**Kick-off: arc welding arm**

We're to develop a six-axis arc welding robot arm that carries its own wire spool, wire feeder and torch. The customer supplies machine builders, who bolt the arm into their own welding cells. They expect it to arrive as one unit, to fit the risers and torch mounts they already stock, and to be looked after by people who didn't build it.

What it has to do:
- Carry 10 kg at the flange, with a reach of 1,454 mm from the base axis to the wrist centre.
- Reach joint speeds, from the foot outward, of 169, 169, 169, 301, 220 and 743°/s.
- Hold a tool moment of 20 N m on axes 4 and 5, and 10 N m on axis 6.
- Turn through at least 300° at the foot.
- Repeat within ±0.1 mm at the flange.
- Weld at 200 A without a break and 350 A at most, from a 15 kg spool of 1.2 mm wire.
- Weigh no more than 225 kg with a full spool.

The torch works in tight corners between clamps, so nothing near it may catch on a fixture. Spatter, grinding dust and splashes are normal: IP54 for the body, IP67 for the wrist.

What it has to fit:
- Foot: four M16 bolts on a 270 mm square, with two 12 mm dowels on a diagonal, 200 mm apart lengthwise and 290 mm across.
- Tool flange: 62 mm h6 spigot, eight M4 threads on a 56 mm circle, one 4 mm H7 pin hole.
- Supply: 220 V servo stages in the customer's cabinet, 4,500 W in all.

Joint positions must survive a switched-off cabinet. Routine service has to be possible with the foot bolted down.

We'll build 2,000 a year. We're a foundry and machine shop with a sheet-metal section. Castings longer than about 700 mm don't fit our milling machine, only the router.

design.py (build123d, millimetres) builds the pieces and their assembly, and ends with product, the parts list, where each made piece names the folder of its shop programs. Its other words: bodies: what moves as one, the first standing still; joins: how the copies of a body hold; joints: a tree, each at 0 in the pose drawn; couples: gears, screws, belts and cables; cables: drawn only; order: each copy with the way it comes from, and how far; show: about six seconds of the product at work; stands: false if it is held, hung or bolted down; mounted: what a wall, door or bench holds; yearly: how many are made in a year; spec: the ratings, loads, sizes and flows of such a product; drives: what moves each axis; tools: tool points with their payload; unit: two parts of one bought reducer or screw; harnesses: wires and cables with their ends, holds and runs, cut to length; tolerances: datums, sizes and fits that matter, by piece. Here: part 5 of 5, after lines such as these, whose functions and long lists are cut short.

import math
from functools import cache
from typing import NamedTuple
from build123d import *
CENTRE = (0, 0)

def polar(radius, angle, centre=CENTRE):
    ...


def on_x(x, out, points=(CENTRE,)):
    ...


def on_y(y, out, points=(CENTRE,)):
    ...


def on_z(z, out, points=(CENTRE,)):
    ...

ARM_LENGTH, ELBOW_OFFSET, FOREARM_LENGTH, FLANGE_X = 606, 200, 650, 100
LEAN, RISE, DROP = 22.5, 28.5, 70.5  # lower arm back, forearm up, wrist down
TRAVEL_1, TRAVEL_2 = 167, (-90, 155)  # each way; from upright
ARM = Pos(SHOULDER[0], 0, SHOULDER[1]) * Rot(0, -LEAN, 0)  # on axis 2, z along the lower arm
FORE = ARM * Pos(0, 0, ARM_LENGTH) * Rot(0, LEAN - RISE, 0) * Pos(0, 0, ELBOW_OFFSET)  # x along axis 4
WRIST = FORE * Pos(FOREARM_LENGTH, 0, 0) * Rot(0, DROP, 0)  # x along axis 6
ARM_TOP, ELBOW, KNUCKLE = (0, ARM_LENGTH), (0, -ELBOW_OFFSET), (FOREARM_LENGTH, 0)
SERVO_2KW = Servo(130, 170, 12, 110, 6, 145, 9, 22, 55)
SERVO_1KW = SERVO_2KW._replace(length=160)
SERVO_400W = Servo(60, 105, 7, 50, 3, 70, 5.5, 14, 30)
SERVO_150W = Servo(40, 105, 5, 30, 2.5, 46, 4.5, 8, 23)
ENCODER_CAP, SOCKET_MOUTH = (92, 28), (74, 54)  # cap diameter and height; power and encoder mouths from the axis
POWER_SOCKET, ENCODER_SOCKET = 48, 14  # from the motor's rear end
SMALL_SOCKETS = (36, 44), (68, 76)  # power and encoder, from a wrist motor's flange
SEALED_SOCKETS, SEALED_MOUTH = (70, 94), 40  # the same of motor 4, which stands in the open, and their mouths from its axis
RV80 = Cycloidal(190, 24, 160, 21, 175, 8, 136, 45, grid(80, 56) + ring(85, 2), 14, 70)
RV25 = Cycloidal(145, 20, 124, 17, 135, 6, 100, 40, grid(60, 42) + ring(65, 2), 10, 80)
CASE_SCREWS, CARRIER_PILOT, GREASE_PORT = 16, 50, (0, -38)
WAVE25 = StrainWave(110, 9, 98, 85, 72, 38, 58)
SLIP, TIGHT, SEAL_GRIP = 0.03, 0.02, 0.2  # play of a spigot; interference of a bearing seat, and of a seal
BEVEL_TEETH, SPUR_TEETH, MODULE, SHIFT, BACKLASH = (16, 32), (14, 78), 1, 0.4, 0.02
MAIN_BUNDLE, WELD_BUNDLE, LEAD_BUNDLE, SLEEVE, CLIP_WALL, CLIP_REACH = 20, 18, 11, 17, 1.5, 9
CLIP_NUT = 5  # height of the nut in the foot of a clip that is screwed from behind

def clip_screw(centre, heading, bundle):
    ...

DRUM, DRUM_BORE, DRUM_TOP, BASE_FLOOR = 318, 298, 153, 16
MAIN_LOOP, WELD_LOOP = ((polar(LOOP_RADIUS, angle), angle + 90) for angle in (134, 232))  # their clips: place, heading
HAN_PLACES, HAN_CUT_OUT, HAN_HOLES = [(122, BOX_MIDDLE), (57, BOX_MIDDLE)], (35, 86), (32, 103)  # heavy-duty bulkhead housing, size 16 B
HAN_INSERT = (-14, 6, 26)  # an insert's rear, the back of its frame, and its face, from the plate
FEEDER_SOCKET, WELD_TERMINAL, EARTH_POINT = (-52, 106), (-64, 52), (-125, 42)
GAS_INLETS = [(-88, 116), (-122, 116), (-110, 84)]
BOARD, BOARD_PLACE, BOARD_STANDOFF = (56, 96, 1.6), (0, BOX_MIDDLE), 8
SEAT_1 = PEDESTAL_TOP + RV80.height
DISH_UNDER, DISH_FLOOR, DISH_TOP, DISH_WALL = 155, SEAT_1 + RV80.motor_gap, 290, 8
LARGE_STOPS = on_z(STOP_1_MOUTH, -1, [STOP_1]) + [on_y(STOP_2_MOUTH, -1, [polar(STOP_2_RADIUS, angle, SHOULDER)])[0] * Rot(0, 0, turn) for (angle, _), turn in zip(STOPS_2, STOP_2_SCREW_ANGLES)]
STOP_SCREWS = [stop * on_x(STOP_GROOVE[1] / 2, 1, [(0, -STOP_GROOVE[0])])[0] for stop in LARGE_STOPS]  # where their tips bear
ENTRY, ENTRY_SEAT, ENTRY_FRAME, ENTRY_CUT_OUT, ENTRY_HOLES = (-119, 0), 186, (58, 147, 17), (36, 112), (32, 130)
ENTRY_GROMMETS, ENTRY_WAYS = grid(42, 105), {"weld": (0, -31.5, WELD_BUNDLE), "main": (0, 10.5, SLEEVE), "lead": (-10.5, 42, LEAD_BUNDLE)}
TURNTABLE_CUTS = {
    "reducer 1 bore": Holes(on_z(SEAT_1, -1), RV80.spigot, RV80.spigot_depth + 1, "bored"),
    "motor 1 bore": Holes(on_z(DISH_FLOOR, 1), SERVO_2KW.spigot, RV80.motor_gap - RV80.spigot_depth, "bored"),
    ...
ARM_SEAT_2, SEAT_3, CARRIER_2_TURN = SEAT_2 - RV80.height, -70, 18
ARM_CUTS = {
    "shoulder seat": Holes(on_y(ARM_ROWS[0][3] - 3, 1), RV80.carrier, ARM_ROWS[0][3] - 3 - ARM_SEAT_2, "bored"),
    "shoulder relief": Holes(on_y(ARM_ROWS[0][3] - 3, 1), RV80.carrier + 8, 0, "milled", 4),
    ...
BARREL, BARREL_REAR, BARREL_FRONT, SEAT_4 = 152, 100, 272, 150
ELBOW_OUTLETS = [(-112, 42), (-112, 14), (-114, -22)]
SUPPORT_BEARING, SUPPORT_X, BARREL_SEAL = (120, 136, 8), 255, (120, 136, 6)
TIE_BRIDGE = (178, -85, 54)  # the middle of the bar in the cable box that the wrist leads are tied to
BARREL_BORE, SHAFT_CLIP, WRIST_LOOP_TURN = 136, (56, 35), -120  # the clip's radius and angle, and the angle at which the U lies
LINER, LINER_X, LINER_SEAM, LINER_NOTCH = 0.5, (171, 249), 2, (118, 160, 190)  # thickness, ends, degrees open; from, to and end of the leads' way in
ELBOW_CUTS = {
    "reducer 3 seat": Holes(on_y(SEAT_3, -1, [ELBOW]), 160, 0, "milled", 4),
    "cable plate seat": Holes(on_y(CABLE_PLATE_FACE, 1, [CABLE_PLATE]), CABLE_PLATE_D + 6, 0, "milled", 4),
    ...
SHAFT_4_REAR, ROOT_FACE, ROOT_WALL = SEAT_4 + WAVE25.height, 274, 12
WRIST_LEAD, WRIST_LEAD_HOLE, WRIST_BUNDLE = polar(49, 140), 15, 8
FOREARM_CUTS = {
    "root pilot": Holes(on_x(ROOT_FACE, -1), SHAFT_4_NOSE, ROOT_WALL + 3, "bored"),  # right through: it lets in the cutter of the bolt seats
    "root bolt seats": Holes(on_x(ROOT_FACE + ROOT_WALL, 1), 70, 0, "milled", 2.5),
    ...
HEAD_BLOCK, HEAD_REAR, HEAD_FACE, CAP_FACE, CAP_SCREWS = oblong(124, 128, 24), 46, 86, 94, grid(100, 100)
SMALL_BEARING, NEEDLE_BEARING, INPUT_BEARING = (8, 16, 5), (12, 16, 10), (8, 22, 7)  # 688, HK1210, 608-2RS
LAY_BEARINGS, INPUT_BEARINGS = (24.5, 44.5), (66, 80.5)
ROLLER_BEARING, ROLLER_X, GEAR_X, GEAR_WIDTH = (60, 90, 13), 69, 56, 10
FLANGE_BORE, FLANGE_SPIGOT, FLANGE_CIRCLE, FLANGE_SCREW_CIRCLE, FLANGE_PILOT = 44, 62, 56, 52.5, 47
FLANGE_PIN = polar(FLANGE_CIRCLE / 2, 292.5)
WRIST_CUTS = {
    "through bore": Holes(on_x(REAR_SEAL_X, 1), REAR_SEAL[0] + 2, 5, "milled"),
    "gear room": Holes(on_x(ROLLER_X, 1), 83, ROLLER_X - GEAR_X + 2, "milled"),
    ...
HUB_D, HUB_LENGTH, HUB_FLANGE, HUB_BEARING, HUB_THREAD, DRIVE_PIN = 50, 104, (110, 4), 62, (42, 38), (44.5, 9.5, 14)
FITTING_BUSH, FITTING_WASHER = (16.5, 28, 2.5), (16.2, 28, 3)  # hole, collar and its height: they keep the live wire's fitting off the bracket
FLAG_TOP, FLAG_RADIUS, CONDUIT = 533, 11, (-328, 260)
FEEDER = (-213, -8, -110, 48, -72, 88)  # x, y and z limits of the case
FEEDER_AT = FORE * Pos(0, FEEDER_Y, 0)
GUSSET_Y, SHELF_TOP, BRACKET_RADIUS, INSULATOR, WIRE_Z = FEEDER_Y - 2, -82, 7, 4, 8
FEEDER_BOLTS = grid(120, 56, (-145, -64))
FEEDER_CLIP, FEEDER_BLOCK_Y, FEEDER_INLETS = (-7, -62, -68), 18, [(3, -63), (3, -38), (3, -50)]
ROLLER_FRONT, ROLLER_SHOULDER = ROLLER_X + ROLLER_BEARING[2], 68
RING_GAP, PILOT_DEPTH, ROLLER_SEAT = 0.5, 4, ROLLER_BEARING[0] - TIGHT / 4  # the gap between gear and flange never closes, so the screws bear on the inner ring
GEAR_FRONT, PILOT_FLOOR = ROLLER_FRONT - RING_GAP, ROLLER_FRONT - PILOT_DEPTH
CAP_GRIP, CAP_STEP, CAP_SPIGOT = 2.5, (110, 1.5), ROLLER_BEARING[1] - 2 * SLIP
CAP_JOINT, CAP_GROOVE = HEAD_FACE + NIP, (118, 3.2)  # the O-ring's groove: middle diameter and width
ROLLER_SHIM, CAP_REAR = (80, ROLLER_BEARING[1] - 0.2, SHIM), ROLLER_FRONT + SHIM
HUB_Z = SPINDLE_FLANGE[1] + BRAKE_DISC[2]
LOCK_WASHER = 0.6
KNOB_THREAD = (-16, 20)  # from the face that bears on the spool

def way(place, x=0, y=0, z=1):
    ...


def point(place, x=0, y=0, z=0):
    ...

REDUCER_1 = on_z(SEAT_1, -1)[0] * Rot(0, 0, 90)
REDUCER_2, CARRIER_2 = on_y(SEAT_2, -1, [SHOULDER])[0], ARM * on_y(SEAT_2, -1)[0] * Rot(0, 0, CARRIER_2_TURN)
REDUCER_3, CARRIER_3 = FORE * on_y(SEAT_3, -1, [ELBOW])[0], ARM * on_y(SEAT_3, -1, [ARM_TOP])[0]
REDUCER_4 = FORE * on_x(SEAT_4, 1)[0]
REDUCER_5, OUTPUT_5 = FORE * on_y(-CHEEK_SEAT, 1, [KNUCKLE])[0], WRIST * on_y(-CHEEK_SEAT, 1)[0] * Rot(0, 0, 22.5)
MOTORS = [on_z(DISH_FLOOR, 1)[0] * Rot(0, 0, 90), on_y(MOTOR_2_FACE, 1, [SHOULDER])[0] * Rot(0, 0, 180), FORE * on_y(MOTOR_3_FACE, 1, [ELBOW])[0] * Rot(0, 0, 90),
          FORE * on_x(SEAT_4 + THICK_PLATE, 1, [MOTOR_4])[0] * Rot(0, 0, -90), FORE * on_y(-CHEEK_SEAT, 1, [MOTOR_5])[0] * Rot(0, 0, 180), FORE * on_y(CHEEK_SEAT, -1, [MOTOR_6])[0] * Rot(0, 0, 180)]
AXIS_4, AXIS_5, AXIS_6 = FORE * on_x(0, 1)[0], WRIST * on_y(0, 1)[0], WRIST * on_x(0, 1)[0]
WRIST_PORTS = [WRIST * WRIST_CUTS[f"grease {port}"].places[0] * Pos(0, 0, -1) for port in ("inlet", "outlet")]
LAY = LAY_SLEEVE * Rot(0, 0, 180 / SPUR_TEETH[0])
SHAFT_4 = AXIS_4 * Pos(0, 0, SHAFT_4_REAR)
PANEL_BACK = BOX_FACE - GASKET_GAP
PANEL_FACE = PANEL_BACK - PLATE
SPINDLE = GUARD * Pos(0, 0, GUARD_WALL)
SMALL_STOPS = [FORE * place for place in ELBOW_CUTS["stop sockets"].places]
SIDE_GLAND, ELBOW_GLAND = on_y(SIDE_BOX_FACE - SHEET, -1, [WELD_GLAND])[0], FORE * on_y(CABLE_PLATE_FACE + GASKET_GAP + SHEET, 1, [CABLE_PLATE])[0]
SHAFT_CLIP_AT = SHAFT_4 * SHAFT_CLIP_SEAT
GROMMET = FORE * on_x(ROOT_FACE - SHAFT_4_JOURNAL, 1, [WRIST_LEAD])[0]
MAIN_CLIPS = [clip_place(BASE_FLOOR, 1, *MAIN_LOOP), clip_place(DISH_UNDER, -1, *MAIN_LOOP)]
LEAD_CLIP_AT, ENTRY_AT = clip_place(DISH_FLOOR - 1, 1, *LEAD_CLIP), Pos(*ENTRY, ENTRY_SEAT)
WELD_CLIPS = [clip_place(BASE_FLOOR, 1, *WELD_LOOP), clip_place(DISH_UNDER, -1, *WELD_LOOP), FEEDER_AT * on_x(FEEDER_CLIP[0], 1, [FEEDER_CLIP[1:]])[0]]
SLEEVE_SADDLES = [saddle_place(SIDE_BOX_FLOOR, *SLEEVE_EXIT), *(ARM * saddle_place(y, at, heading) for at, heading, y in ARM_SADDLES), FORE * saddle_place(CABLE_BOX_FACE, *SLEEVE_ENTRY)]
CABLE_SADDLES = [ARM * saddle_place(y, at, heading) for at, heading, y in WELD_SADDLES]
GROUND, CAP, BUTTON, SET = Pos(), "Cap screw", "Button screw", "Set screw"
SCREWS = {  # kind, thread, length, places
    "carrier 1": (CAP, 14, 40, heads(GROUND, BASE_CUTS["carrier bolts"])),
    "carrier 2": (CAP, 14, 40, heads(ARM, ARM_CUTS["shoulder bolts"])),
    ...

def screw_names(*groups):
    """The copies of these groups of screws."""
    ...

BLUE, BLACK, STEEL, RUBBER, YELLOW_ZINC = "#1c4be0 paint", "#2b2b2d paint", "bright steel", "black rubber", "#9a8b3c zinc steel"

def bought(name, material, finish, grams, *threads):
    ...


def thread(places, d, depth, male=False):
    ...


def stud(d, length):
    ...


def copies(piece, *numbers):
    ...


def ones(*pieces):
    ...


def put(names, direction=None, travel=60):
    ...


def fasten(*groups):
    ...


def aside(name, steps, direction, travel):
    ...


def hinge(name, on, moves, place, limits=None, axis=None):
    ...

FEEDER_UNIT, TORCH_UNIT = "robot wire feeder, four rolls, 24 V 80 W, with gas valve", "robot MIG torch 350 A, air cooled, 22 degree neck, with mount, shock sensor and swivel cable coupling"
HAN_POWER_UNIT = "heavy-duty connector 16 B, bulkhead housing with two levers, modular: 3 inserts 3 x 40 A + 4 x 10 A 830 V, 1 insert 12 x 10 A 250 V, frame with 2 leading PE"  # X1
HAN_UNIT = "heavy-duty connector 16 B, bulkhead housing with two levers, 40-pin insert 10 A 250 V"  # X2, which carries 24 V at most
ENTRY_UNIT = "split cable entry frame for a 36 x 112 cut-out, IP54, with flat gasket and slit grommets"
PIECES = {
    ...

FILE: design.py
    "Torch mount": bought(TORCH_UNIT, "aluminium", BLACK, 480), "Torch body": bought(TORCH_UNIT, "brass", "black plastic", 850), "Torch union": bought(TORCH_UNIT, "brass", "#c9a27a brass", 120),
    "Torch neck": bought(TORCH_UNIT, "brass", "#c9a27a brass", 280), "Torch nozzle": bought(TORCH_UNIT, "copper", "copper", 90),
    "Heavy-duty power socket housing": bought(HAN_POWER_UNIT, "aluminium", "light grey paint", 190), "Heavy-duty power socket insert": bought(HAN_POWER_UNIT, "PC", "grey plastic", 150),
    "Heavy-duty socket housing": bought(HAN_UNIT, "aluminium", "light grey paint", 190), "Heavy-duty socket insert": bought(HAN_UNIT, "PC", "grey plastic", 80),
    "Welding terminal": bought("welding current panel socket 400 A, with cap", "PA6", "#e8b014 plastic", 170),
    "Feeder socket": bought("circular flange socket M23, 8 pins, with cap", "zinc", "dark grey plastic", 70),
    "Gas fitting": bought("push-in bulkhead fitting M12x1.5, 6 mm tube, 10 bar", "brass", "nickel", 22, stud(12, 14)),
    "Signal socket": bought("panel socket M12, 4 pins, with guard collar", "brass", "nickel", 35, stud(12, 14)),
    "Earth lock washer": bought("serrated lock washer M5 for the earth lug", "spring steel", "zinc steel", 0.3),
    "Board standoff": bought("hexagon standoff M3 x 8, male and female", "brass", "brass", 1.5, stud(3, 3), thread(on_z(BOARD_STANDOFF, 1), 3, 6)),
    "Welding cable gland": bought("cable gland M25x1.5, 13 to 18 mm", "PA6", "black plastic", 14, stud(25, 9)),
    "Welding gland nut": bought("gland lock nut M25x1.5", "brass", "nickel", 8, thread(on_z(4, 1), 25, 4)),
    "Motor cable gland": bought("cable gland M20x1.5, 6 to 12 mm", "PA6", "black plastic", 9, stud(20, 9)),
    "Motor gland nut": bought("gland lock nut M20x1.5", "brass", "nickel", 6, thread(on_z(4, 1), 20, 4)),
    "Cable entry frame": bought(ENTRY_UNIT, "PA6", "black plastic", 75), "Cable entry grommets": bought(ENTRY_UNIT, "rubber", RUBBER, 60),
    "Cable entry gasket": bought(ENTRY_UNIT, "rubber", RUBBER, 5),
    "Lead grommet": bought("cable bush 15 x 10 x 14, NBR", "rubber", RUBBER, 2),
    "Window grommet": bought("self-adhesive edge strip, angle 13 x 4 x 1, NBR, cut to length", "rubber", RUBBER, 5),
    **{name: bought(f"rubber-lined steel cable clip for a bundle of {bundle} mm, flat foot, M5", "steel", "zinc steel", grams)
       for name, bundle, grams in (("Harness clip", MAIN_BUNDLE, 13), ("Welding cable clip", WELD_BUNDLE, 12), ("Lead clip", LEAD_BUNDLE, 7), ("Wrist lead clip", WRIST_BUNDLE, 7))},
    **{name: bought(f"rubber-lined steel cable clip for a bundle of {bundle} mm, foot with captive nut M5", "steel", "zinc steel", grams, thread(on_z(0, -1, [clip_screw(CENTRE, 0, bundle)]), 5, CLIP_NUT))
       for name, bundle, grams in (("Harness loop clip", MAIN_BUNDLE, 14), ("Welding loop clip", WELD_BUNDLE, 13))},
    "Wire spool": bought("plastic spool of welding wire ER70S-6, 1.2 mm, 15 kg, bore 52", "steel", "#303033 plastic", 15700),
    "Spool hub": bought("insulating wire spool hub 50 for ISO 544 spools, with driving pin", "PA6-GF30", "black plastic", 230, thread(on_z(HUB_FLANGE[1] + HUB_LENGTH, 1), *HUB_THREAD)),
    "Spool knob": bought("spool hub retaining cap 72, M42x3", "PA6", "#303033 plastic", 85, thread(on_z(KNOB_THREAD[1], 1), HUB_THREAD[0], KNOB_THREAD[1] - KNOB_THREAD[0], True)),

    "Friction disc": bought("friction washer 20 x 92 x 1.5, resin-bonded fibre", "phenolic laminate", "brown plastic", 13),
    "Thrust washer": bought("shim ring 20 x 28 x 2, steel, DIN 988", "steel", STEEL, 4.7),
    "Brake nut washer": bought("large washer ISO 7093 M10", "steel", "zinc steel", 12), "Brake nut": {"bought": "ISO7040 M10"},
    "Fitting bush": bought("insulating collar bush for M12, collar 28", "PA6-GF30", "black plastic", 2.7), "Fitting washer": bought("insulating washer 16.2 x 28 x 3", "PA6-GF30", "black plastic", 1.7),
    "Conduit fitting": bought("wire conduit bulkhead fitting M12x1.5 with bend guard and inlet guide", "brass", "black plastic", 90, stud(12, 34)),
    "Feeder case": bought(FEEDER_UNIT, "steel", "#38383b paint", 5800, thread(on_z(SHELF_TOP + INSULATOR, -1, FEEDER_BOLTS), 6, 10),
                          thread(on_x(FEEDER_CLIP[0], 1, [clip_screw(FEEDER_CLIP[1:], 0, WELD_BUNDLE)]), 5, 10)),
    "Feeder door": bought(FEEDER_UNIT, "steel", "#c01a28 paint", 450), "Feeder window": bought(FEEDER_UNIT, "PC", "#303033 plastic", 20),
    **{f"{kind} M{d}x{length}": {"bought": f"{standard} M{d}x{length}", "finish": "blackened steel"}
       for kind, d, length, _ in SCREWS.values() for standard in [{CAP: "ISO4762", BUTTON: "ISO7380", SET: "ISO4026"}[kind]]},
}

TORCH = ones("Torch mount", "Torch body", "Torch union", "Torch neck", "Torch nozzle")
FEEDER_PARTS, CABLE_ENTRY = ones("Feeder case", "Feeder door", "Feeder window"), ones("Cable entry frame", "Cable entry grommets", "Cable entry gasket")
HAN_SOCKETS = ones("Heavy-duty power socket housing", "Heavy-duty power socket insert"), ones("Heavy-duty socket housing", "Heavy-duty socket insert")  # X1 and X2
BODIES = {
    "base": ["Base-1"],
    "turntable": ones("Turntable", "Side plate", "Turntable cover", "Welding cable gland", "Welding gland nut", "Harness clamp", "Spool bracket", "Spool guard", "Spool spindle", "Conduit fitting",
                      "Fitting bush", "Fitting washer", "Friction disc", "Thrust washer", "Brake spring", "Brake nut washer", "Brake nut", "Harness loop clip", "Welding loop clip", "Lead clip", "Window grommet")
    + [name for piece in ("Large reducer case", "Large motor", "Large reducer O-ring", "Motor O-ring", "Vent plug") for name in copies(piece, 1, 2)]
    + [name for piece in ("Guard sleeve", "Large stop pin", "Large stop buffer") for name in copies(piece, 1, 2, 3)] + ["Glide sheet-2", "Hub tape-1", "Fitting nut-4"]
    + CABLE_ENTRY + copies("Bracket washer", 1, 2, 3, 4)
    + screw_names("case 1", "case 2", "motor 1", "motor 2", "side plate", "side plate bolt", "turntable cover", "loop clips", "lead clip", "turntable saddle", "spool bracket", "spindle",
                  "large stops", "upper glide sheet", "cable entry"),
    "lower arm": ["Lower arm-1", "Large reducer carrier-2", "Elbow reducer carrier-1"] + copies("Grease plug", 2, 3) + copies("Harness clamp", 2, 3) + copies("Welding cable clamp", 1, 2)
    + copies("Carrier O-ring", 1, 2) + copies("Port O-ring", 2, 3) + screw_names("carrier 2", "carrier 3", "arm saddles"),
    "elbow": ones("Elbow housing", "Elbow reducer case", "Elbow motor", "Elbow reducer O-ring", "Axis 4 reducer housing", "Axis 4 motor", "Axis 4 motor plate", "Axis 4 belt", "Support bearing outer ring",
                  "Barrel seal", "Belt cover", "Belt cover gasket", "Guide tube", "Cable cover", "Cable plate", "Motor cable gland", "Motor gland nut", "Signal socket", "Feeder bracket", "Feeder insulator")
    + FEEDER_PARTS + ["Motor O-ring-3", "Vent plug-3", "Harness clamp-4", "Welding cable clip-2"] + copies("Small stop pin", 1, 2) + copies("Small stop buffer", 1, 2) + copies("Gas fitting", 4, 5)
    + ones("Cable cover gasket", "Cable plate gasket", "Barrel liner") + copies("Sleeve seal", 1, 2)
    + copies("Insulating bush", 1, 2, 3, 4) + copies("Feeder washer", 1, 2, 3, 4)
    + screw_names("case 3", "case 4", "motor 3", "motor 4", "motor 4 plate", "belt cover", "cable cover", "guide tube", "cable plate", "elbow saddle", "feeder bracket", "feeder", "feeder clip", "small stops"),
    "forearm": ones("Forearm", "Forearm shaft", "Axis 4 reducer output", "Support bearing inner ring", "Lead grommet", "Axis 5 reducer housing", "Axis 5 belt", "Axis 6 belt",
                    "Right forearm cover", "Left forearm cover", "Cheek seal", "Cheek bearing outer ring", "Bearing retainer", "Wrist lead clip")
    + [name for piece in ("Wrist motor", "Wrist motor plate", "Forearm gasket") for name in copies(piece, 1, 2)]
    + screw_names("forearm shaft", "forearm", "case 5", "motor 5", "motor 6", "motor 5 plate", "motor 6 plate", "retainer", "right cover", "left cover", "wrist lead clip"),
    "wrist": ones("Wrist housing", "Axis 5 reducer output", "Trunnion", "Cheek bearing inner ring", "Sealing cap", "Crossed roller outer ring", "Rear wrist seal", "Front wrist seal", "Wrist cap", "Wrist cap O-ring")
    + ones("Centring plug", "Eccentric sleeve", "Sleeve shim", "Shaft bearing outer ring", "Needle bearing cup", "Roller bearing shim", "Input shaft seal") + copies("Input bearing outer ring", 1, 2)
    + copies("Wrist grease plug", 1, 2) + screw_names("wrist", "trunnion", "wrist cap", "eccentric sleeve"),
    "flange": ones("Tool flange", "Output gear", "Crossed roller inner ring", "Flange pin") + TORCH + screw_names("tool flange", "torch mount"),
    **{f"rotor {n}": [f"Large motor rotor-{n}", f"Large reducer input gear-{n}"] + screw_names(f"input gear {n}") for n in (1, 2)},
    "rotor 3": ones("Elbow motor rotor", "Elbow reducer input gear") + screw_names("input gear 3"),
    "rotor 4": ones("Axis 4 motor rotor", "Axis 4 motor pulley") + screw_names("motor 4 pulley"),
    "rotor 5": ones("Wrist motor rotor", "Axis 5 motor pulley") + screw_names("motor 5 pulley"),
    "rotor 6": ["Wrist motor rotor-2", "Axis 6 motor pulley-1"] + screw_names("motor 6 pulley"),
    "input 4": ones("Axis 4 reducer input", "Axis 4 pulley") + screw_names("pulley 4"),
    "input 5": ones("Axis 5 reducer input", "Axis 5 pulley") + screw_names("reducer 5 pulley"),
    "input 6": ones("Bevel pinion", "Axis 6 pulley", "Pulley washer", "Bearing spacer", "Pinion shim") + copies("Input bearing inner ring", 1, 2) + screw_names("pulley 6"),
    "pinion": ones("Pinion shaft", "Bevel wheel", "Shaft bearing inner ring", "Needle bearing needles") + screw_names("bevel wheel"),
    "spool": ones("Wire spool", "Spool hub", "Spool knob"),
}

X, Y, Z = Vector(1, 0, 0), Vector(0, 1, 0), Vector(0, 0, 1)
AHEAD, ABOVE, OUTWARD = way(AXIS_4), way(FORE), way(AXIS_6)
# The ranges are the controller's. Just beyond both ends of axes 1 to 3 a cast lug meets the buffer of a stop pin; the wrist axes have only their limits and brakes.
# The controller also keeps torch and forearm off the base, turntable and floor, which a range of one axis can't say
JOINTS = [
    hinge("axis 1", "base", "turntable", REDUCER_1, [-TRAVEL_1, TRAVEL_1], Z),
    hinge("axis 2", "turntable", "lower arm", REDUCER_2, [LEAN + end for end in TRAVEL_2], Y),
    hinge("axis 3", "lower arm", "elbow", REDUCER_3, [LEAN - RISE - 80, LEAN - RISE + 150], -Y),
    hinge("axis 4", "elbow", "forearm", SHAFT_4, [-190, 190]),
    hinge("axis 5", "forearm", "wrist", AXIS_5, [-105 - DROP, 130 - DROP]),
    hinge("axis 6", "wrist", "flange", AXIS_6 * Pos(0, 0, ROLLER_X), [-210, 210]),
    *[hinge(f"motor {n}", on, f"rotor {n}", MOTORS[n - 1], axis=axis)
      for n, on, axis in ((1, "turntable", Z), (2, "turntable", Y), (3, "elbow", -Y), (4, "elbow", AHEAD), (5, "forearm", Y), (6, "forearm", Y))],
    hinge("wave generator 4", "elbow", "input 4", REDUCER_4),
    hinge("wave generator 5", "forearm", "input 5", REDUCER_5),
    hinge("bevel shaft", "wrist", "input 6", AXIS_5 * Pos(0, 0, INPUT_BEARINGS[0])),
    hinge("pinion shaft", "wrist", "pinion", LAY * Pos(0, 0, LAY_BEARINGS[0])),
    {**hinge("spool", "turntable", "spool", SPINDLE * Pos(0, 0, HUB_Z + HUB_BEARING / 2)), "holds_by": ones("Friction disc", "Spool hub")},
]


def large_motor(n, motor, rotor, gear):
    axis = way(MOTORS[n - 1])
    return {"group": f"motor {n}", "steps": [put([motor, rotor]), put(gear, -axis), fasten(f"input gear {n}"), put(f"Motor O-ring-{n}", -axis, 110)]}


def small_motor(n, motor, rotor, plate):
    axis = way(MOTORS[n - 1])
    steps = [put([motor, rotor]), put(plate, -axis), fasten(f"motor {n}"), put(f"Axis {n} motor pulley-1", -axis), fasten(f"motor {n} pulley")]
    return [*aside(f"motor {n}", steps, axis if n == 4 else -axis, 140), fasten(f"motor {n} plate")]


def stop_pin(size, n, place):
    return aside(f"{size.lower()} stop {n}", [put(f"{size} stop pin-{n}"), put(f"{size} stop buffer-{n}", way(place), 20)], way(place), 110)


def bearing(name, n=1):
    return [f"{name} outer ring-{n}", f"{name} inner ring-{n}"]


# Belt 5 has flanges on both pulleys and is not levered over them: the reducer's pulley slides on last, with the belt round it, and its set screw is turned between the strands.
# Likewise the wrist leads are clipped to the forearm shaft before it goes in, and their plugs are drawn through the liner's notch.
# The loops' upper clips are screwed from the dish, and a long driver reaches the lower two through the cable window, turned over each by axis 1.
ORDER = [
    put("Base-1"), put(["Harness clip-1", "Welding cable clip-1"], Z, 160), fasten("base clips"), put(ones("Glide sheet", "Glide tape"), Z, 160), fasten("glide sheet"),
    put(ones("Pedestal O-ring", "Port O-ring", "Drum seal"), Z, 120), put("Grease pipe-1", -X, 240),
    *aside("turntable", [
        put("Turntable-1"), put(["Window grommet-1", "Glide sheet-2"], -Z, 80), fasten("upper glide sheet"), {"put": ["Hub tape-1"], "in_place": "wound"},
        *[step for n, place in enumerate(LARGE_STOPS, 1) for step in stop_pin("Large", n, place)], *[put(screw, way(place), 26) for screw, place in zip(screw_names("large stops"), STOP_SCREWS)],
        *aside("reducer 1", [put(ones("Large reducer case", "Large reducer carrier")), put("Large reducer O-ring-1", Z)], -Z, 60), fasten("case 1"),
        put(ones("Harness loop clip", "Welding loop clip"), -Z, 120), fasten("loop clips"), put(["Lead clip-1", "Vent plug-1"], Z, 160), fasten("lead clip"),
        large_motor(1, "Large motor-1", "Large motor rotor-1", "Large reducer input gear-1"), {"put": ["@motor 1"], "path": [Z * 95, X * -10, Z * 320]}, {**fasten("motor 1"), "travel": 400},
    ], Z, 140),
    fasten("carrier 1"), put("Grease plug-1", -Z),
    *aside("reducer 2", [put(["Large reducer case-2", "Large reducer carrier-2"]), put("Large reducer O-ring-2", Y)], -Y, 80), fasten("case 2"),
    large_motor(2, "Large motor-2", "Large motor rotor-2", "Large reducer input gear-2"), put("@motor 2", Y, 130), fasten("motor 2"),
    put("Vent plug-2", Y), put("Carrier O-ring-1", -Y),
    *aside("lower arm", [put("Lower arm-1"), put(copies("Port O-ring", 2, 3), Y)], -Y, 60), fasten("carrier 2"), put("Grease plug-2", -Y),
    *aside("elbow", [
        put("Elbow housing-1"),
        *aside("reducer 3", [put(ones("Elbow reducer case", "Elbow reducer carrier")), put("Elbow reducer O-ring-1", Y)], -Y, 100), fasten("case 3"),
        large_motor(3, "Elbow motor-1", "Elbow motor rotor-1", "Elbow reducer input gear-1"), put("@motor 3", Y, 130), fasten("motor 3"),
        *[step for n, place in enumerate(SMALL_STOPS, 1) for step in stop_pin("Small", n, place)], fasten("small stops"), put("Carrier O-ring-2", -Y), put("Vent plug-3", -ABOVE),
        put(ones("Axis 4 reducer housing", "Axis 4 reducer output", "Axis 4 reducer input"), -AHEAD, 110), fasten("case 4"),
        put("Barrel liner-1", AHEAD, 110), *aside("forearm shaft", [put("Forearm shaft-1"), put(bearing("Support bearing"), -AHEAD, 90),
                                                                   put("Wrist lead clip-1", way(SHAFT_CLIP_AT)), fasten("wrist lead clip")], AHEAD, 110),
        {**fasten("forearm shaft"), "travel": 110}, put(ones("Barrel seal", "Lead grommet"), AHEAD),
        put("Axis 4 pulley-1", -AHEAD), fasten("pulley 4"),
        *small_motor(4, "Axis 4 motor-1", "Axis 4 motor rotor-1", "Axis 4 motor plate-1"), {"put": ["Axis 4 belt-1"], "in_place": "wound"},
        put("Belt cover gasket-1", -AHEAD), put("Belt cover-1", -AHEAD), fasten("belt cover"), put("Guide tube-1", -AHEAD, 140), fasten("guide tube"),
        put(copies("Gas fitting", 4, 5) + ["Signal socket-1"], -AHEAD),
    ], Y, 80),
    fasten("carrier 3"), put("Grease plug-3", -Y),
    # the cheek's seal is pressed in at the bench, lip first, until it is flush with the bearing's shoulder
    *aside("forearm", [put("Forearm-1"), put("Cheek seal-1", Y)], AHEAD, 60), fasten("forearm"),
    *aside("wrist", [
        put("Wrist housing-1"), put("Centring plug-1", Y, 120), put("Sleeve shim-1", OUTWARD, 70),
        *aside("pinion", [put("Eccentric sleeve-1"), put(ones("Needle bearing cup", "Needle bearing needles"), OUTWARD), put("Pinion shaft-1", OUTWARD), put(bearing("Shaft bearing"), -OUTWARD)], OUTWARD, 90),
        put("Rear wrist seal-1", OUTWARD),
        # the flange's pin is pressed in at the bench until it stands 5 proud, with the back of the flange's collar on a ring anvil
        *aside("output", [put("Output gear-1"), put(ones("Crossed roller outer ring", "Crossed roller inner ring"), OUTWARD),
                          *aside("tool flange", [put("Tool flange-1"), put("Flange pin-1", OUTWARD)], OUTWARD, 60), fasten("tool flange")], OUTWARD, 60),
        {**fasten("eccentric sleeve"), "travel": 60}, put("Roller bearing shim-1", OUTWARD), put(copies("Wrist grease plug", 1, 2), way(WRIST_PORTS[0]), 20),
        *aside("cap", [put("Wrist cap-1"), put(ones("Front wrist seal", "Wrist cap O-ring"), -OUTWARD)], OUTWARD, 40), fasten("wrist cap"),
    ], OUTWARD, 160),
    put(ones("Axis 5 reducer housing", "Axis 5 reducer output", "Axis 5 reducer input"), -Y), fasten("case 5"), *[{"put": [screw], "path": [Y * 32, way(WRIST) * 130]} for screw in screw_names("wrist")],
    {"put": ["Bevel wheel-1"], "path": [OUTWARD * -17.3, Y * 70]}, fasten("bevel wheel"), {"put": ["Sealing cap-1"], "path": [Y * -20, way(WRIST) * 100]},
    # the cheek bearing is pressed on at the bench, with the trunnion's collar on the anvil; its outer ring then slides into the cheek
    *aside("trunnion", [put("Trunnion-1"), put(bearing("Cheek bearing"), -Y), put("Input shaft seal-1", -Y), put(bearing("Input bearing"), -Y), put("Bearing spacer-1", Y),
                        put(bearing("Input bearing", 2), Y), put("Pinion shim-1", -Y), put("Bevel pinion-1", -Y)], Y, 60),
    fasten("trunnion"), put("Bearing retainer-1", Y), fasten("retainer"),
    put("Axis 6 pulley-1", Y), put("Pulley washer-1", Y), fasten("pulley 6"),
    *small_motor(5, "Wrist motor-1", "Wrist motor rotor-1", "Wrist motor plate-1"), *small_motor(6, "Wrist motor-2", "Wrist motor rotor-2", "Wrist motor plate-2"),
    put("Axis 5 pulley-1", -Y), fasten("reducer 5 pulley"), {"put": ones("Axis 5 belt", "Axis 6 belt"), "in_place": "wound"},
    put("Feeder bracket-1", -AHEAD), fasten("feeder bracket"), put("Feeder insulator-1", ABOVE), put(FEEDER_PARTS, ABOVE),
    put(copies("Insulating bush", 1, 2, 3, 4), -ABOVE, 20), put(copies("Feeder washer", 1, 2, 3, 4), -ABOVE, 20), fasten("feeder"), put("Welding cable clip-2", -Y), fasten("feeder clip"),
    put(TORCH, OUTWARD), fasten("torch mount"),
    put(copies("Harness clamp", 1, 2, 3, 4) + copies("Welding cable clamp", 1, 2), -Y, 80), fasten("turntable saddle", "arm saddles", "elbow saddle"),
    put(CABLE_ENTRY, Z, 130), fasten("cable entry"), put("Connector plate gasket-1", -X),
    *aside("connector plate", [
        put("Connector plate-1"), *[put(socket, -X) for socket in HAN_SOCKETS], fasten("heavy-duty sockets"),
        put(ones("Welding terminal", "Feeder socket") + copies("Gas fitting", 1, 2, 3), -X), fasten("welding terminal"), fasten("feeder socket"),
        put(copies("Fitting nut", 1, 2, 3) + ["Earth lock washer-1"], X), fasten("earth"),
    ], -X, 60),
    fasten("connector plate"), put("Battery hatch gasket-1", -X),
    *aside("battery hatch", [put("Battery hatch-1"), put(copies("Board standoff", 1, 2, 3, 4), X), put("Battery board-1", X), fasten("board")], -X, 80), fasten("battery hatch"),
    put("Cable plate gasket-1", Y, 30), *aside("cable plate", [put("Cable plate-1"), put("Motor cable gland-1", Y), put("Motor gland nut-1", -Y)], Y, 30), fasten("cable plate"),
    *aside("side plate", [put("Side plate-1"), put("Welding cable gland-1", -Y), put("Welding gland nut-1", Y)], -Y, 40), fasten("side plate"), fasten("side plate bolt"),
    put("Turntable cover-1", -X, 90), fasten("turntable cover"),
    put("Cable cover gasket-1", -Y), *aside("cable cover", [put("Cable cover-1"), *[put(seal, Y) for seal in copies("Sleeve seal", 1, 2)]], -Y, 60), fasten("cable cover"),
    put("Forearm gasket-1", -Y), put("Right forearm cover-1", -Y), fasten("right cover"), put("Forearm gasket-2", Y), put("Left forearm cover-1", Y), fasten("left cover"),
    *aside("spool holder", [put("Spool bracket-1"), put("Spool guard-1", Y, 130), put(copies("Guard sleeve", 1, 2, 3), Y, 130), put("Spool spindle-1", Y, 130), fasten("spindle"),
                            put("Fitting bush-1", Z), put("Conduit fitting-1", Z, 70), *[{"put": [name], "path": [Z * -50, Y * 70]} for name in ("Fitting washer-1", "Fitting nut-4")]], Y, 60),
    put(copies("Bracket washer", 1, 2, 3, 4), Y), fasten("spool bracket"),
    *[put(name, Y, 120) for name in ones("Friction disc", "Spool hub", "Thrust washer", "Brake spring", "Brake nut washer", "Brake nut", "Wire spool", "Spool knob")],
]

# Supply rails, all from the cabinet, whose two-channel stop relay cuts the drives and lets the brakes fall:
#   six 220 V servo stages on a 311 V bus, 7.5 / 7.5 / 4 / 2.8 / 1.2 / 1.2 A (three times that for seconds), to U, V and W of each motor,
#     by the three 830 V modules of socket X1: axes 1 to 3 on their 40 A contacts, and axes 4 to 6 on their 10 A contacts
#   24 V, 3.4 A in all, a brake output for each axis, by the fourth module of X1 (10 A, 250 V), which carries nothing else
#   earth, by the two leading contacts of X1's frame: one to a sleeved crimp splice with the six motors' earth cores, the other to the connector plate
#   5 V, 0.1 A and an RS-485 pair for each encoder, by socket X2; 24 V and two inputs for the user's equipment, by X2 to the elbow's socket
#   3.6 V, 0.1 mA for each encoder, from the battery board to X2, and on as the third pair inside each encoder cable's screen
# From the welding source: 350 A at most, 200 A without end, by the yellow terminal, and 24 V for the feeder's motor (3.5 A) and gas valve (0.3 A) by the round socket.
# The shock sensor's closed contact comes back along the torch cable to the feeder, and by the round socket to the cabinet's collision input.
MOTOR_AMPS, BRAKE_AMPS = (7.5, 7.5, 4, 2.8, 1.2, 1.2), (0.9, 0.9, 0.8, 0.3, 0.25, 0.25)
MOTOR_GAUGES, BRAKE_GAUGES = (16, 16, 16, 20, 22, 22), (24, 24, 24, 22, 24, 24)
X1_PHASE_PINS = (1, 8, 15, 4, 11, 18)  # U of each axis, with V and W next to it; the modules have pins 1-7, 8-14 and 15-21, the first three of each for 40 A
X1_BRAKE_PINS, X1_EARTH_PINS = range(22, 34, 2), (34, 35)  # each brake, with its return next to it; the frame's terminals for 4 and for 2.5 mm2
HAN_CONTACTS = (X1_EARTH_PINS[1], 40), (40, 10)  # of X1 and X2: how many, and the amps of the largest
WELD_CORES = 3  # of 16 mm2, crimped together in one 50 mm2 ferrule at each end
FEEDER_CORES = [("FEED+", 20, "red", 3.5), ("FEED-", 20, "black", 3.5), ("VALVE+", 24, "brown", 0.3), ("VALVE-", 24, "blue", 0.3), ("SHOCK", 24, "white", 0.02), ("SHOCK_RETURN", 24, "grey", 0.02)]
SIGNAL_CABLE, FINE_SIGNAL_CABLE = (0.14, 4), (0.08, 3.2)  # mm2 a core, and diameter; FEP insulation
GAS_HOSE = {"kind": "black PU hose 6x4", "d": 6}


def motor_ends(n, motor, servo, leave=(None, None)):
    """Motors in the open have sealed round plugs, and those under the forearm's covers crimp housings."""
    place, ends = MOTORS[n - 1], {}
    for k, name in enumerate(("power", "encoder")):
        if servo == SERVO_150W:
            plug = {"by": ("Micro-Fit 2x3", "DF11 2x3")[k], "at": point(place, servo.frame / 2 + 4.5, 0, SMALL_SOCKETS[k][Y.dot(way(place)) < 0]), "out": -Y, "row": way(place, 0, 1, 0)}
        elif servo == SERVO_400W:
            plug = {"by": ("M12 power 6", "M8 6")[k], "at": point(place, SEALED_MOUTH, 0, SEALED_SOCKETS[k]), "out": way(place, 1, 0, 0)}
        else:
            plug = {"by": ("M17 7", "M12 8")[k], "at": point(place, SOCKET_MOUTH[k], 0, servo.length - (POWER_SOCKET, ENCODER_SOCKET)[k]), "out": way(place, 1, 0, 0)}
        ends[f"{name}{n}"] = {"on": motor, **plug, "fitted_in_place": True, "keyed": "by the length of its lead", **({} if leave[k] is None else {"exit": leave[k]})}
    return ends


def motor_cores(n):
    """Net, colour and current, in the order of the pins of the motor's plug."""
    phases = [(f"{phase}{n}", colour, MOTOR_AMPS[n - 1]) for phase, colour in zip("UVW", ("red", "white", "black"))]
    return phases + [("PE", "green-yellow", 0), (f"BRAKE{n}", "brown", BRAKE_AMPS[n - 1]), (f"BRAKE{n}_RETURN", "blue", BRAKE_AMPS[n - 1])]


def stretch(n, kind, harness):
    """Where the power or encoder cores of axis n begin and end in a harness: each a plug, and the pins before theirs where they lie in a row."""
    socket, pair, motor = ("X1", None) if kind == "power" else ("X2", 6 * n - 6), (f"wrist_{kind}", 6 * n - 30), (f"{kind}{n}", 0)
    return (pair, motor) if harness == "Wrist" else (socket, pair if n > 4 else motor)


def x1_pins(n):
    """Where the cores of axis n begin in the base, in the order of the pins of the motor's plug."""
    return [f"X1.{X1_PHASE_PINS[n - 1] + k}" for k in range(3)] + ["motor_earths.1"] + [f"X1.{X1_BRAKE_PINS[n - 1] + k}" for k in range(2)]


def motor_wires(n, harness):
    (start, a), (end, b) = stretch(n, "power", harness)
    return [[net, x1_pins(n)[pin - 1] if start == "X1" else f"{start}.{a + pin}", f"{end}.{b + pin}", f"AWG{(BRAKE_GAUGES if pin > 4 else MOTOR_GAUGES)[n - 1]} PTFE flex 600 V {colour}", amps]
            for pin, (net, colour, amps) in enumerate(motor_cores(n), 1)]


def signal_cable(nets, start, end, size=SIGNAL_CABLE):
    cores = [[net, str(start[1] + pin), str(end[1] + pin), colour, 0.1] for pin, (net, colour) in enumerate(zip(nets, ("red", "black", "blue", "white", "brown", "grey")), 1)]
    return {"kind": f"{len(nets) // 2}x2x{size[0]} screened twisted-pair robot cable", "d": size[1], "from": start[0], "to": end[0], "cores": cores}


def encoder_cable(n, harness):
    return signal_cable(("+5V", "0V", f"DATA{n}+", f"DATA{n}-", "VBAT", "GND"), *stretch(n, "encoder", harness), FINE_SIGNAL_CABLE if harness == "Wrist" else SIGNAL_CABLE)


def wrist_pairs(out, mate):
    """The two plug pairs in the elbow's cable box, at which the forearm's leads come off."""
    saddle_4 = SLEEVE_SADDLES[3]
    return {f"wrist_{kind}": {"by": plug, "mates": f"{mate}.wrist_{kind}", "body": "elbow", "at": point(saddle_4, 85, across, 16), "out": way(saddle_4, out, 0, 0), "row": way(saddle_4, 0, 1, 0)}
            for kind, plug, across in (("power", "Micro-Fit 2x6", -14), ("encoder", "Micro-Fit 2x7", 12))}


def end_on(copy, by, place, reach, **more):
    return {"on": copy, "by": by, "at": point(place, z=reach), "out": way(place), **more}


def clipped(copy, place, bundle):
    return {"by": copy, "at": point(place, z=bundle / 2 + CLIP_WALL + 0.2), "along": way(place, 1, 0, 0)}


def clamped(copy, place, bundle):
    return {"by": copy, "at": point(place, z=bundle / 2), "along": way(place, 1, 0, 0)}


def bushed(copy, place, middle):
    return {"by": copy, "at": point(place, z=middle), "along": way(place)}


def entered(name):
    return bushed("Cable entry grommets-1", ENTRY_AT * Pos(*ENTRY_WAYS[name][:2]), ENTRY_FRAME[2] / 2)


def breakout(frame, at, along):
    return {"at": point(frame, *at), "along": way(frame, *along)}


def led(frame, *points):
    return [point(frame, *p) for p in points]


def axis_1_loop(loop, sense):
    """Round the base's floor, up in a U that rolls as axis 1 turns, and back under the turntable.
    Here the cores lie loose and greased, without a sleeve, so that each bends by itself; none needs a radius over 40."""
    (x, y), _ = loop
    radius, start, low, high = math.hypot(x, y), math.degrees(math.atan2(y, x)), BASE_FLOOR + 14, DISH_UNDER - 14
    bend = (high - low) / 2
    turn = [(92 + math.degrees(u / radius), (low + high) / 2 + v) for u, v in (polar(bend, angle) for angle in (-90, -45, 0, 45, 90))]
    return [[*polar(radius, start + sense * angle), z] for angle, z in [(30, low), (60, low), *turn, (60, high), (30, high)]]


def axis_4_loop():
    """From the tie bridge over the top of the shaft and round the barrel, forward in a U, and back to the clip."""
    (radius, clip), rear, front = SHAFT_CLIP, TIE_BRIDGE[0] - 2, LINER_X[1] - 3
    turn = [((rear + front) / 2 + v, WRIST_LOOP_TURN - math.degrees(u / radius)) for u, v in (polar((front - rear) / 2, angle) for angle in (-90, -45, 0, 45, 90))]
    leg = range(clip - 35, WRIST_LOOP_TURN + 20, -40)
    return led(FORE, *[(x, *polar(radius, angle)) for x, angle in [(rear, 90), (rear, 45), *[(rear, a) for a in leg], *turn, *[(front, a) for a in leg[::-1]]]])


def covered(cover, *via):
    return {"via": list(via), "cover": cover}


HARNESSES = [
    {"name": "Arm", "after": "Pulley washer-1",
     "ends": {**{f"X{n}": end_on(housing, f"heavy-duty {pins}", place, -HAN_INSERT[0], drawn=insert, amps=amps, row=Z, fitted_in_place=True, keyed="coding pins")
                 for n, ((housing, insert), (pins, amps), place) in enumerate(zip(HAN_SOCKETS, HAN_CONTACTS, on_x(PANEL_FACE, 1, HAN_PLACES)), 1)},
              "motor_earths": {"by": "splice", **breakout(GROUND, (-222, 97, 65), (0.6, -0.75, -0.3))},
              "battery": {"board": "Battery board-1", "ref": "J1"},
              "earth": {"on": screw_names("earth")[0], "by": "ring M5", "at": [PANEL_BACK + LOCK_WASHER, *EARTH_POINT], "out": Z, "row": X},
              **{f"inlet{n}": end_on(f"Gas fitting-{n}", "fitting", place, 14) for n, place in enumerate(on_x(PANEL_FACE, 1, GAS_INLETS[:2]), 1)},
              **{f"outlet{n}": end_on(f"Gas fitting-{n + 3}", "fitting", FORE * place, 14) for n, place in enumerate(on_x(BARREL_REAR, 1, ELBOW_OUTLETS[:2]), 1)},
              "user": end_on("Signal socket-1", "solder", FORE * on_x(BARREL_REAR, 1, ELBOW_OUTLETS)[2], 14, pitch=2),
              **motor_ends(1, "Large motor-1", SERVO_2KW, leave=(-Z, -X)), **motor_ends(2, "Large motor-2", SERVO_2KW, leave=(-Z, None)), **motor_ends(3, "Elbow motor-1", SERVO_1KW),
              **motor_ends(4, "Axis 4 motor-1", SERVO_400W), **wrist_pairs(-1, "Wrist")},
     "holds": {**{name: clipped(clip, place, MAIN_BUNDLE) for name, clip, place in zip(("floor", "under"), ("Harness clip-1", "Harness loop clip-1"), MAIN_CLIPS)},
               "entry": entered("main"), "lead_entry": entered("lead"), "lead": clipped("Lead clip-1", LEAD_CLIP_AT, LEAD_BUNDLE),
               **{name: clamped(f"Harness clamp-{n}", SLEEVE_SADDLES[n - 1], SLEEVE) for n, name in enumerate(("side", "low", "high", "elbow"), 1)},
               "gland": bushed("Motor cable gland-1", ELBOW_GLAND, 4),
               "box": breakout(GROUND, (-178, 44, 40), (1, 0.4, -0.2)), "fork2": breakout(GROUND, (38, 146, 345), (0.4, 0.1, 1)),
               "fork3": breakout(FORE, (70, 115, -396), (-1, 0.2, -0.1)), "fork4": breakout(FORE, (226, 104, -142), (0.6, 0.1, 0.8))},

     "runs": [["X1", 64, "motor_earths", 76, "box"], *[[end, length, "box"] for end, length in (("X2", 110), ("inlet1", 200), ("inlet2", 230))], ["earth", 250, [-225, -10, 66], "box"], ["battery", 190, "X2"],
              covered("sleeve", "box", 107, "floor"), ["floor", 578, *axis_1_loop(MAIN_LOOP, -1), "under"],
              covered("sleeve", "under", 115, "entry", 325, [-92, -50, 250], [-50, -160, 205], "side"),
              covered("sleeve", "under", 105, "lead_entry", 140, "lead", 230, [10, 140, 230], "fork2"),
              covered("sleeve", "lead", 145, "power1"), covered("sleeve", "lead", 230, [-30, 120, 215], [-62, 96, 290], "encoder1"),
              covered("sleeve", "fork2", 95, "power2"), covered("sleeve", "fork2", 130, "encoder2"),
              covered("sleeve", "side", 425, [118, -172, 335], [150, -150, 445], "low", 354, *led(ARM, (-31, -154, 300)), "high", 354, *led(FORE, (20, -156, -185)), "elbow"),
              *[["elbow", length, *led(FORE, (x, -135, z)), end] for end, length, x, z in (("outlet1", 195, 192, 14), ("outlet2", 175, 188, -6), ("user", 155, 182, -20))],
              covered("sleeve", "elbow", 320, *led(FORE, (188, -140, -28), (215, -100, -48), (200, -55, -78), (165, -36, -110), (143, -14, -135)), "gland"),
              covered("sleeve", "gland", 325, *led(FORE, (140, 82, -182), (124, 100, -320)), "fork3", 112, "power3"), covered("sleeve", "fork3", 144, "encoder3"),
              covered("sleeve", "gland", 140, *led(FORE, (165, 85, -158)), "fork4", 60, "power4"), covered("sleeve", "fork4", 80, "encoder4"),
              ["elbow", 85, "wrist_power"], ["elbow", 85, "wrist_encoder"]],
     "wires": [wire for n in range(1, 7) for wire in motor_wires(n, "Arm")] + [["PE", f"X1.{pin}", f"{end}.1", f"{mm2} mm2 green-yellow"] for pin, end, mm2 in zip(X1_EARTH_PINS, ("motor_earths", "earth"), (4, 2.5))]
     + [[net, f"battery.{2 * n - 1 + k}", f"X2.{6 * n - 1 + k}", f"AWG26 PTFE flex {colour}", 0.001] for n in range(1, 7) for k, (net, colour) in enumerate((("VBAT", "brown"), ("GND", "grey")))],
     "cables": [encoder_cable(n, "Arm") for n in range(1, 7)]
     + [signal_cable(("+24V", "COM", "IN1", "IN2"), ("X2", 36), ("user", 0))] + [{**GAS_HOSE, "from": f"inlet{n}", "to": f"outlet{n}"} for n in (1, 2)]},
    {"name": "Wrist", "after": "Pulley washer-1",
     "ends": {**wrist_pairs(1, "Arm"), **motor_ends(5, "Wrist motor-1", SERVO_150W), **motor_ends(6, "Wrist motor-2", SERVO_150W)},
     "holds": {"bar": {"tie": "Elbow housing-1", **breakout(FORE, (*TIE_BRIDGE[:2], TIE_BRIDGE[2] - 8.5), (0, 1, 0))}, "bush": bushed("Lead grommet-1", GROMMET, 7),
               "shaft": clipped("Wrist lead clip-1", SHAFT_CLIP_AT, WRIST_BUNDLE)},
     "runs": [["wrist_power", 105, "bar"], ["wrist_encoder", 100, "bar"], covered("braid", "bar", 588, *axis_4_loop(), "shaft", 122, *led(FORE, (238, 10, 53), (226, -22, 46)), "bush"),
              *[["bush", length, *led(FORE, (305, -42, 45), (330, -55, 68)), end] for end, length in (("power5", 132), ("encoder5", 152))],
              *[["bush", length, *led(FORE, (298, -42, 42), (298, -30, 66)), end] for end, length in (("power6", 132), ("encoder6", 97))]],
     "wires": [wire for n in (5, 6) for wire in motor_wires(n, "Wrist")], "cables": [encoder_cable(n, "Wrist") for n in (5, 6)]},
    {"name": "Welding", "after": "Feeder case-1",
     "ends": {"source": end_on("Welding terminal-1", "screw", on_x(PANEL_FACE, 1, [WELD_TERMINAL])[0], 22, amps=400, mm2=70),
              "remote": end_on("Feeder socket-1", "solder", on_x(PANEL_FACE, 1, [FEEDER_SOCKET])[0], 14, pitch=4),
              "gas": end_on("Gas fitting-3", "fitting", on_x(PANEL_FACE, 1, GAS_INLETS)[2], 14),
              **{name: end_on("Feeder case-1", by, FEEDER_AT * place, 0, **more) for (name, by, more), place in
                 zip((("current", "screw", {"amps": 400, "mm2": 70}), ("feed", "screw", {"pitch": 2.5}), ("valve", "fitting", {})), on_y(FEEDER_BLOCK_Y, -1, FEEDER_INLETS))}},
     "holds": {**{name: clipped(clip, place, WELD_BUNDLE) for name, clip, place in zip(("floor", "under", "feeder"), ("Welding cable clip-1", "Welding loop clip-1", "Welding cable clip-2"), WELD_CLIPS)},
               **{name: clamped(f"Welding cable clamp-{n}", CABLE_SADDLES[n - 1], WELD_BUNDLE) for n, name in enumerate(("low", "high"), 1)},
               "entry": entered("weld"), "gland": bushed("Welding cable gland-1", SIDE_GLAND, 4), "box": breakout(GROUND, (-170, -62, 42), (1, 0, -0.25))},
     "runs": [["source", 100, "box"], ["remote", 130, "box"], ["gas", 130, "box"],
              covered("sleeve", "box", 107, "floor"), ["floor", 578, *axis_1_loop(WELD_LOOP, 1), "under"], covered("sleeve", "under", 115, "entry", 225, "gland"),
              covered("sleeve", "gland", 578, [-60, -272, 275], [55, -250, 335], [120, -224, 430], "low", 204, "high", 455, [-74, -206, 1002], *led(FEEDER_AT, (-2, -165, -85)), "feeder"),
              ["feeder", 79, "current"], ["feeder", 90, "feed"], ["feeder", 85, "valve"]],
     "wires": [["WELD", "source.1", "current.1", "16 mm2 silicone flex black", round(200 / WELD_CORES)]] * WELD_CORES
     + [[net, f"remote.{pin}", f"feed.{pin}", f"AWG{gauge} PTFE flex 600 V {colour}", amps] for pin, (net, gauge, colour, amps) in enumerate(FEEDER_CORES, 1)],
     "cables": [{**GAS_HOSE, "from": "gas", "to": "valve"}]},
    {"name": "Torch", "after": "Torch body-1",
     "ends": {"outlet": end_on("Feeder case-1", "screw", FEEDER_AT * on_x(FEEDER[1], 1, [(0, WIRE_Z)])[0], 6, amps=400),
              "torch": end_on("Torch body-1", "lead", AXIS_6 * on_z(118, -1)[0], 0)},
     "holds": {},
     "runs": [["outlet", 784, *led(FORE, (120, 0, 0), (290, 0, 0), (470, 0, 10), (620, 0, 16)), *led(WRIST, (50, 0, 0)), "torch"]],
     "cables": [{"kind": "MIG torch torsion robot cable with liner and gas way", "d": 14, "from": "outlet", "to": "torch", "amps": 200}]},
]
CONDUIT_WAY = [["turntable", [*CONDUIT, FLAG_TOP + FITTING_BUSH[2] + 108], Z], ["turntable", [-513, 75, 792], [-0.9, -0.75, 0]], ["turntable", [-790, -95, 745], [-0.9, -0.65, 0]],
               ["turntable", [-943, -274, 820], [0, -0.75, 0.65]], ["elbow", [-808, -360, 968], [0.85, 0.15, 0.45]], ["elbow", point(FEEDER_AT, FEEDER[0] - 90, 0, WIRE_Z), AHEAD]]


def placed(*at):
    return {"at": list(at), "place": 0.05}


def bored_to_fit(cuts, datum, seat, *names, faces=()):
    """The drawing of a casting: its datums are a seat's face and the bore in it, and the bores named are H7."""
    middles = {name: point(cuts[name].places[0], z=-cuts[name].depth / 2) for name in (datum, *names)}
    return {"general": "ISO 2768-mK", "datums": [seat, middles[datum]],
            "features": [{"at": at, "d": cuts[name].d, "size": "H7", "ra": 1.6} for name, at in middles.items()] + list(faces)}


TOLERANCES = {
    "Turntable": bored_to_fit(TURNTABLE_CUTS, "reducer 1 bore", [*polar(RV80.circle / 2, 180 / CASE_SCREWS), SEAT_1], "motor 1 bore", "reducer 2 bore", "motor 2 bore"),
    "Lower arm": bored_to_fit(ARM_CUTS, "shoulder seat", [0, ARM_SEAT_2, RV80.carrier / 2 - 5], "elbow seat"),
    "Elbow housing": bored_to_fit(ELBOW_CUTS, "reducer 3 bore", [RV25.spigot / 2 + 1.5, SEAT_3, ELBOW[1]], "motor 3 bore", "reducer 4 bore"),
    "Forearm": bored_to_fit(FOREARM_CUTS, "root pilot", [ROOT_FACE, 0, WAVE25.output / 2], "reducer 5 bore", "bearing bore", "seal bore"),
    "Wrist housing": bored_to_fit(WRIST_CUTS, "roller bearing bore", [HEAD_FACE, 0, ROLLER_BEARING[1] / 2 + 5], "sleeve bore", "trunnion bore",
                                  faces=[placed(ROLLER_X, 0, 1.5 - ROLLER_BEARING[1] / 2)]),
    "Wrist cap": {"datums": [[0, CAP_SPIGOT / 2 + 5, CAP_JOINT]], "features": [placed(0, CAP_SPIGOT / 2 - 3, CAP_REAR)]},
    "Output gear": {"datums": [[0, ROLLER_SHOULDER / 2 - 2, ROLLER_X]],
                    "features": [placed(0, FLANGE_SCREW_CIRCLE / 2, GEAR_FRONT), {"at": [0, ROLLER_SEAT / 2, ROLLER_X + ROLLER_BEARING[2] / 2], "size": "js5", "ra": 0.4}]},
    "Tool flange": {"datums": [[0, ROLLER_SHOULDER / 2 - 2, ROLLER_FRONT]], "features": [placed(*polar(FLANGE_BORE / 2 + 2, 0), FLANGE_X), {"at": [*FLANGE_PIN, FLANGE_X - 3], "size": "H7"}]},
    "Forearm shaft": {"features": [{"at": [0, 0, SUPPORT_X + SUPPORT_BEARING[2] / 2 - SHAFT_4_REAR], "d": SUPPORT_BEARING[0] + TIGHT / 2, "size": "js6", "ra": 0.8}]},
    "Eccentric sleeve": {"features": [{"at": [0, 0, z + bearing[2] / 2], "size": size, "ra": 0.8} for z, bearing, size in zip(LAY_BEARINGS, (SMALL_BEARING, NEEDLE_BEARING), ("H6", "JS6"))]},
}

product = {
    "name": "Six-axis arc welding robot arm",
    "yearly": 2000,
    "pieces": PIECES,
    "bodies": BODIES,
    "joins": [[*ones(a, b), "press"] for a, b in (
        ("Support bearing inner ring", "Forearm shaft"), ("Barrel seal", "Elbow housing"), ("Lead grommet", "Forearm shaft"), ("Cheek seal", "Forearm"),
        ("Cheek bearing inner ring", "Trunnion"), ("Sealing cap", "Wrist housing"), ("Rear wrist seal", "Wrist housing"), ("Front wrist seal", "Wrist cap"), ("Flange pin", "Tool flange"),
        ("Centring plug", "Wrist housing"), ("Needle bearing cup", "Eccentric sleeve"), ("Shaft bearing inner ring", "Pinion shaft"), ("Input shaft seal", "Trunnion"))]
    + [[f"Input bearing outer ring-{n}", "Trunnion-1", "press"] for n in (1, 2)]
    + [[f"{size} stop buffer-{n + 1}", f"{size} stop pin-{n + 1}", "glue"] for size, stops in (("Large", LARGE_STOPS), ("Small", SMALL_STOPS)) for n in range(len(stops))]
    + [[seal, "Cable cover-1", "glue"] for seal in copies("Sleeve seal", 1, 2)]
    + [["Support bearing outer ring-1", "Elbow housing-1", "glue"],  # retaining compound, which cures with the shaft bolted up and so in line with reducer 4
       ["Window grommet-1", "Turntable-1", "glue"], ["Glide tape-1", "Base-1", "glue"], ["Hub tape-1", "Turntable-1", "glue"], ["Barrel liner-1", "Elbow housing-1", "glue"]],
    "joints": JOINTS,
    "couples": [
        {"follows": "motor 1", "drive": "axis 1", "ratio": -121, "between": ones("Large reducer input gear", "Large reducer carrier"), "unit": True},
        {"follows": "motor 2", "drive": "axis 2", "ratio": 121, "between": ["Large reducer input gear-2", "Large reducer carrier-2"], "unit": True},
        {"follows": "motor 3", "drive": "axis 3", "ratio": -121, "between": ones("Elbow reducer input gear", "Elbow reducer carrier"), "unit": True},
        {"follows": "wave generator 4", "drive": "axis 4", "ratio": -50, "between": ones("Axis 4 reducer input", "Axis 4 reducer output"), "unit": True},
        {"follows": "motor 4", "drive": "wave generator 4", "between": ones("Axis 4 motor pulley", "Axis 4 pulley"), "belt": "Axis 4 belt-1"},
        {"follows": "wave generator 5", "drive": "axis 5", "ratio": -80, "between": ones("Axis 5 reducer input", "Axis 5 reducer output"), "unit": True},
        {"follows": "motor 5", "drive": "wave generator 5", "between": ones("Axis 5 motor pulley", "Axis 5 pulley"), "belt": "Axis 5 belt-1"},
        {"follows": "pinion shaft", "drive": "axis 6", "ratio": -SPUR_TEETH[1] / SPUR_TEETH[0], "between": ones("Pinion shaft", "Output gear")},
        {"follows": "bevel shaft", "drive": "pinion shaft", "ratio": -BEVEL_TEETH[1] / BEVEL_TEETH[0], "between": ones("Bevel pinion", "Bevel wheel")},
        {"follows": "motor 6", "drive": "bevel shaft", "between": ones("Axis 6 motor pulley", "Axis 6 pulley"), "belt": "Axis 6 belt-1"},  # also turns with axis 5
    ],
    "drives": [  # the lesser of the motor's torque through its gearing and the reducer's own rating
        {"joint": "axis 1", "by": ones("Large motor", "Large motor rotor"), "rated": 620, "peak": 1800, "speed": 169, "brake": True},
        {"joint": "axis 2", "by": ["Large motor-2", "Large motor rotor-2"], "rated": 620, "peak": 1800, "speed": 169, "brake": True},
        {"joint": "axis 3", "by": ones("Elbow motor", "Elbow motor rotor"), "rated": 245, "peak": 612, "speed": 169, "brake": True},
        {"joint": "axis 4", "by": ones("Axis 4 motor", "Axis 4 motor rotor"), "rated": 39, "peak": 98, "speed": 301, "brake": True},
        {"joint": "axis 5", "by": ones("Wrist motor", "Wrist motor rotor"), "rated": 33, "peak": 74, "speed": 220, "brake": True},
        {"joint": "axis 6", "by": ["Wrist motor-2", "Wrist motor rotor-2"], "rated": 16, "peak": 40, "speed": 743, "brake": True, "with": "axis 5"},
    ],
    "tools": [{"on": "Tool flange-1", "at": point(AXIS_6, z=FLANGE_X), "payload_kg": 10}],
    "harnesses": HARNESSES,
    "cables": [{"d": 10, "finish": RUBBER, "through": CONDUIT_WAY}],
    "order": ORDER,
    "tolerances": TOLERANCES,
    "show": [
        {"move": {"axis 1": -35, "axis 2": 42, "axis 3": -8, "axis 4": 25, "axis 5": -30, "axis 6": -60}, "seconds": 1.4},
        {"move": {"axis 1": -22, "axis 2": 56, "axis 3": -8, "axis 4": 20, "axis 5": -38, "axis 6": -105}, "seconds": 0.7},
        {"move": {"axis 1": 0, "axis 2": 50, "axis 3": -17, "axis 4": 0, "axis 5": -40, "axis 6": 0, "spool": 90}, "seconds": 1.3, "steady": True},
        {"move": {"axis 1": 22, "axis 2": 56, "axis 3": -8, "axis 4": -20, "axis 5": -38, "axis 6": 110, "spool": 180}, "seconds": 1.3, "steady": True},
        {"move": {"axis 1": 0, "axis 2": 0, "axis 3": 0, "axis 4": 0, "axis 5": 0, "axis 6": 0}, "seconds": 1.4},
    ],
    "stands": False,
    "mounted": ["Base-1"],
    # 170 kg for the arm, and an estimated 31 kg for feeder, torch, brackets and a full spool
    # The trunnion, reducer 5, the forearm's root and motor 4 sit on liquid gasket, and each sleeve is blocked with sealant where it passes a seal
    "spec": {"grams": 201000, "volts": 220, "watts": 4500, "ip": 54},
}
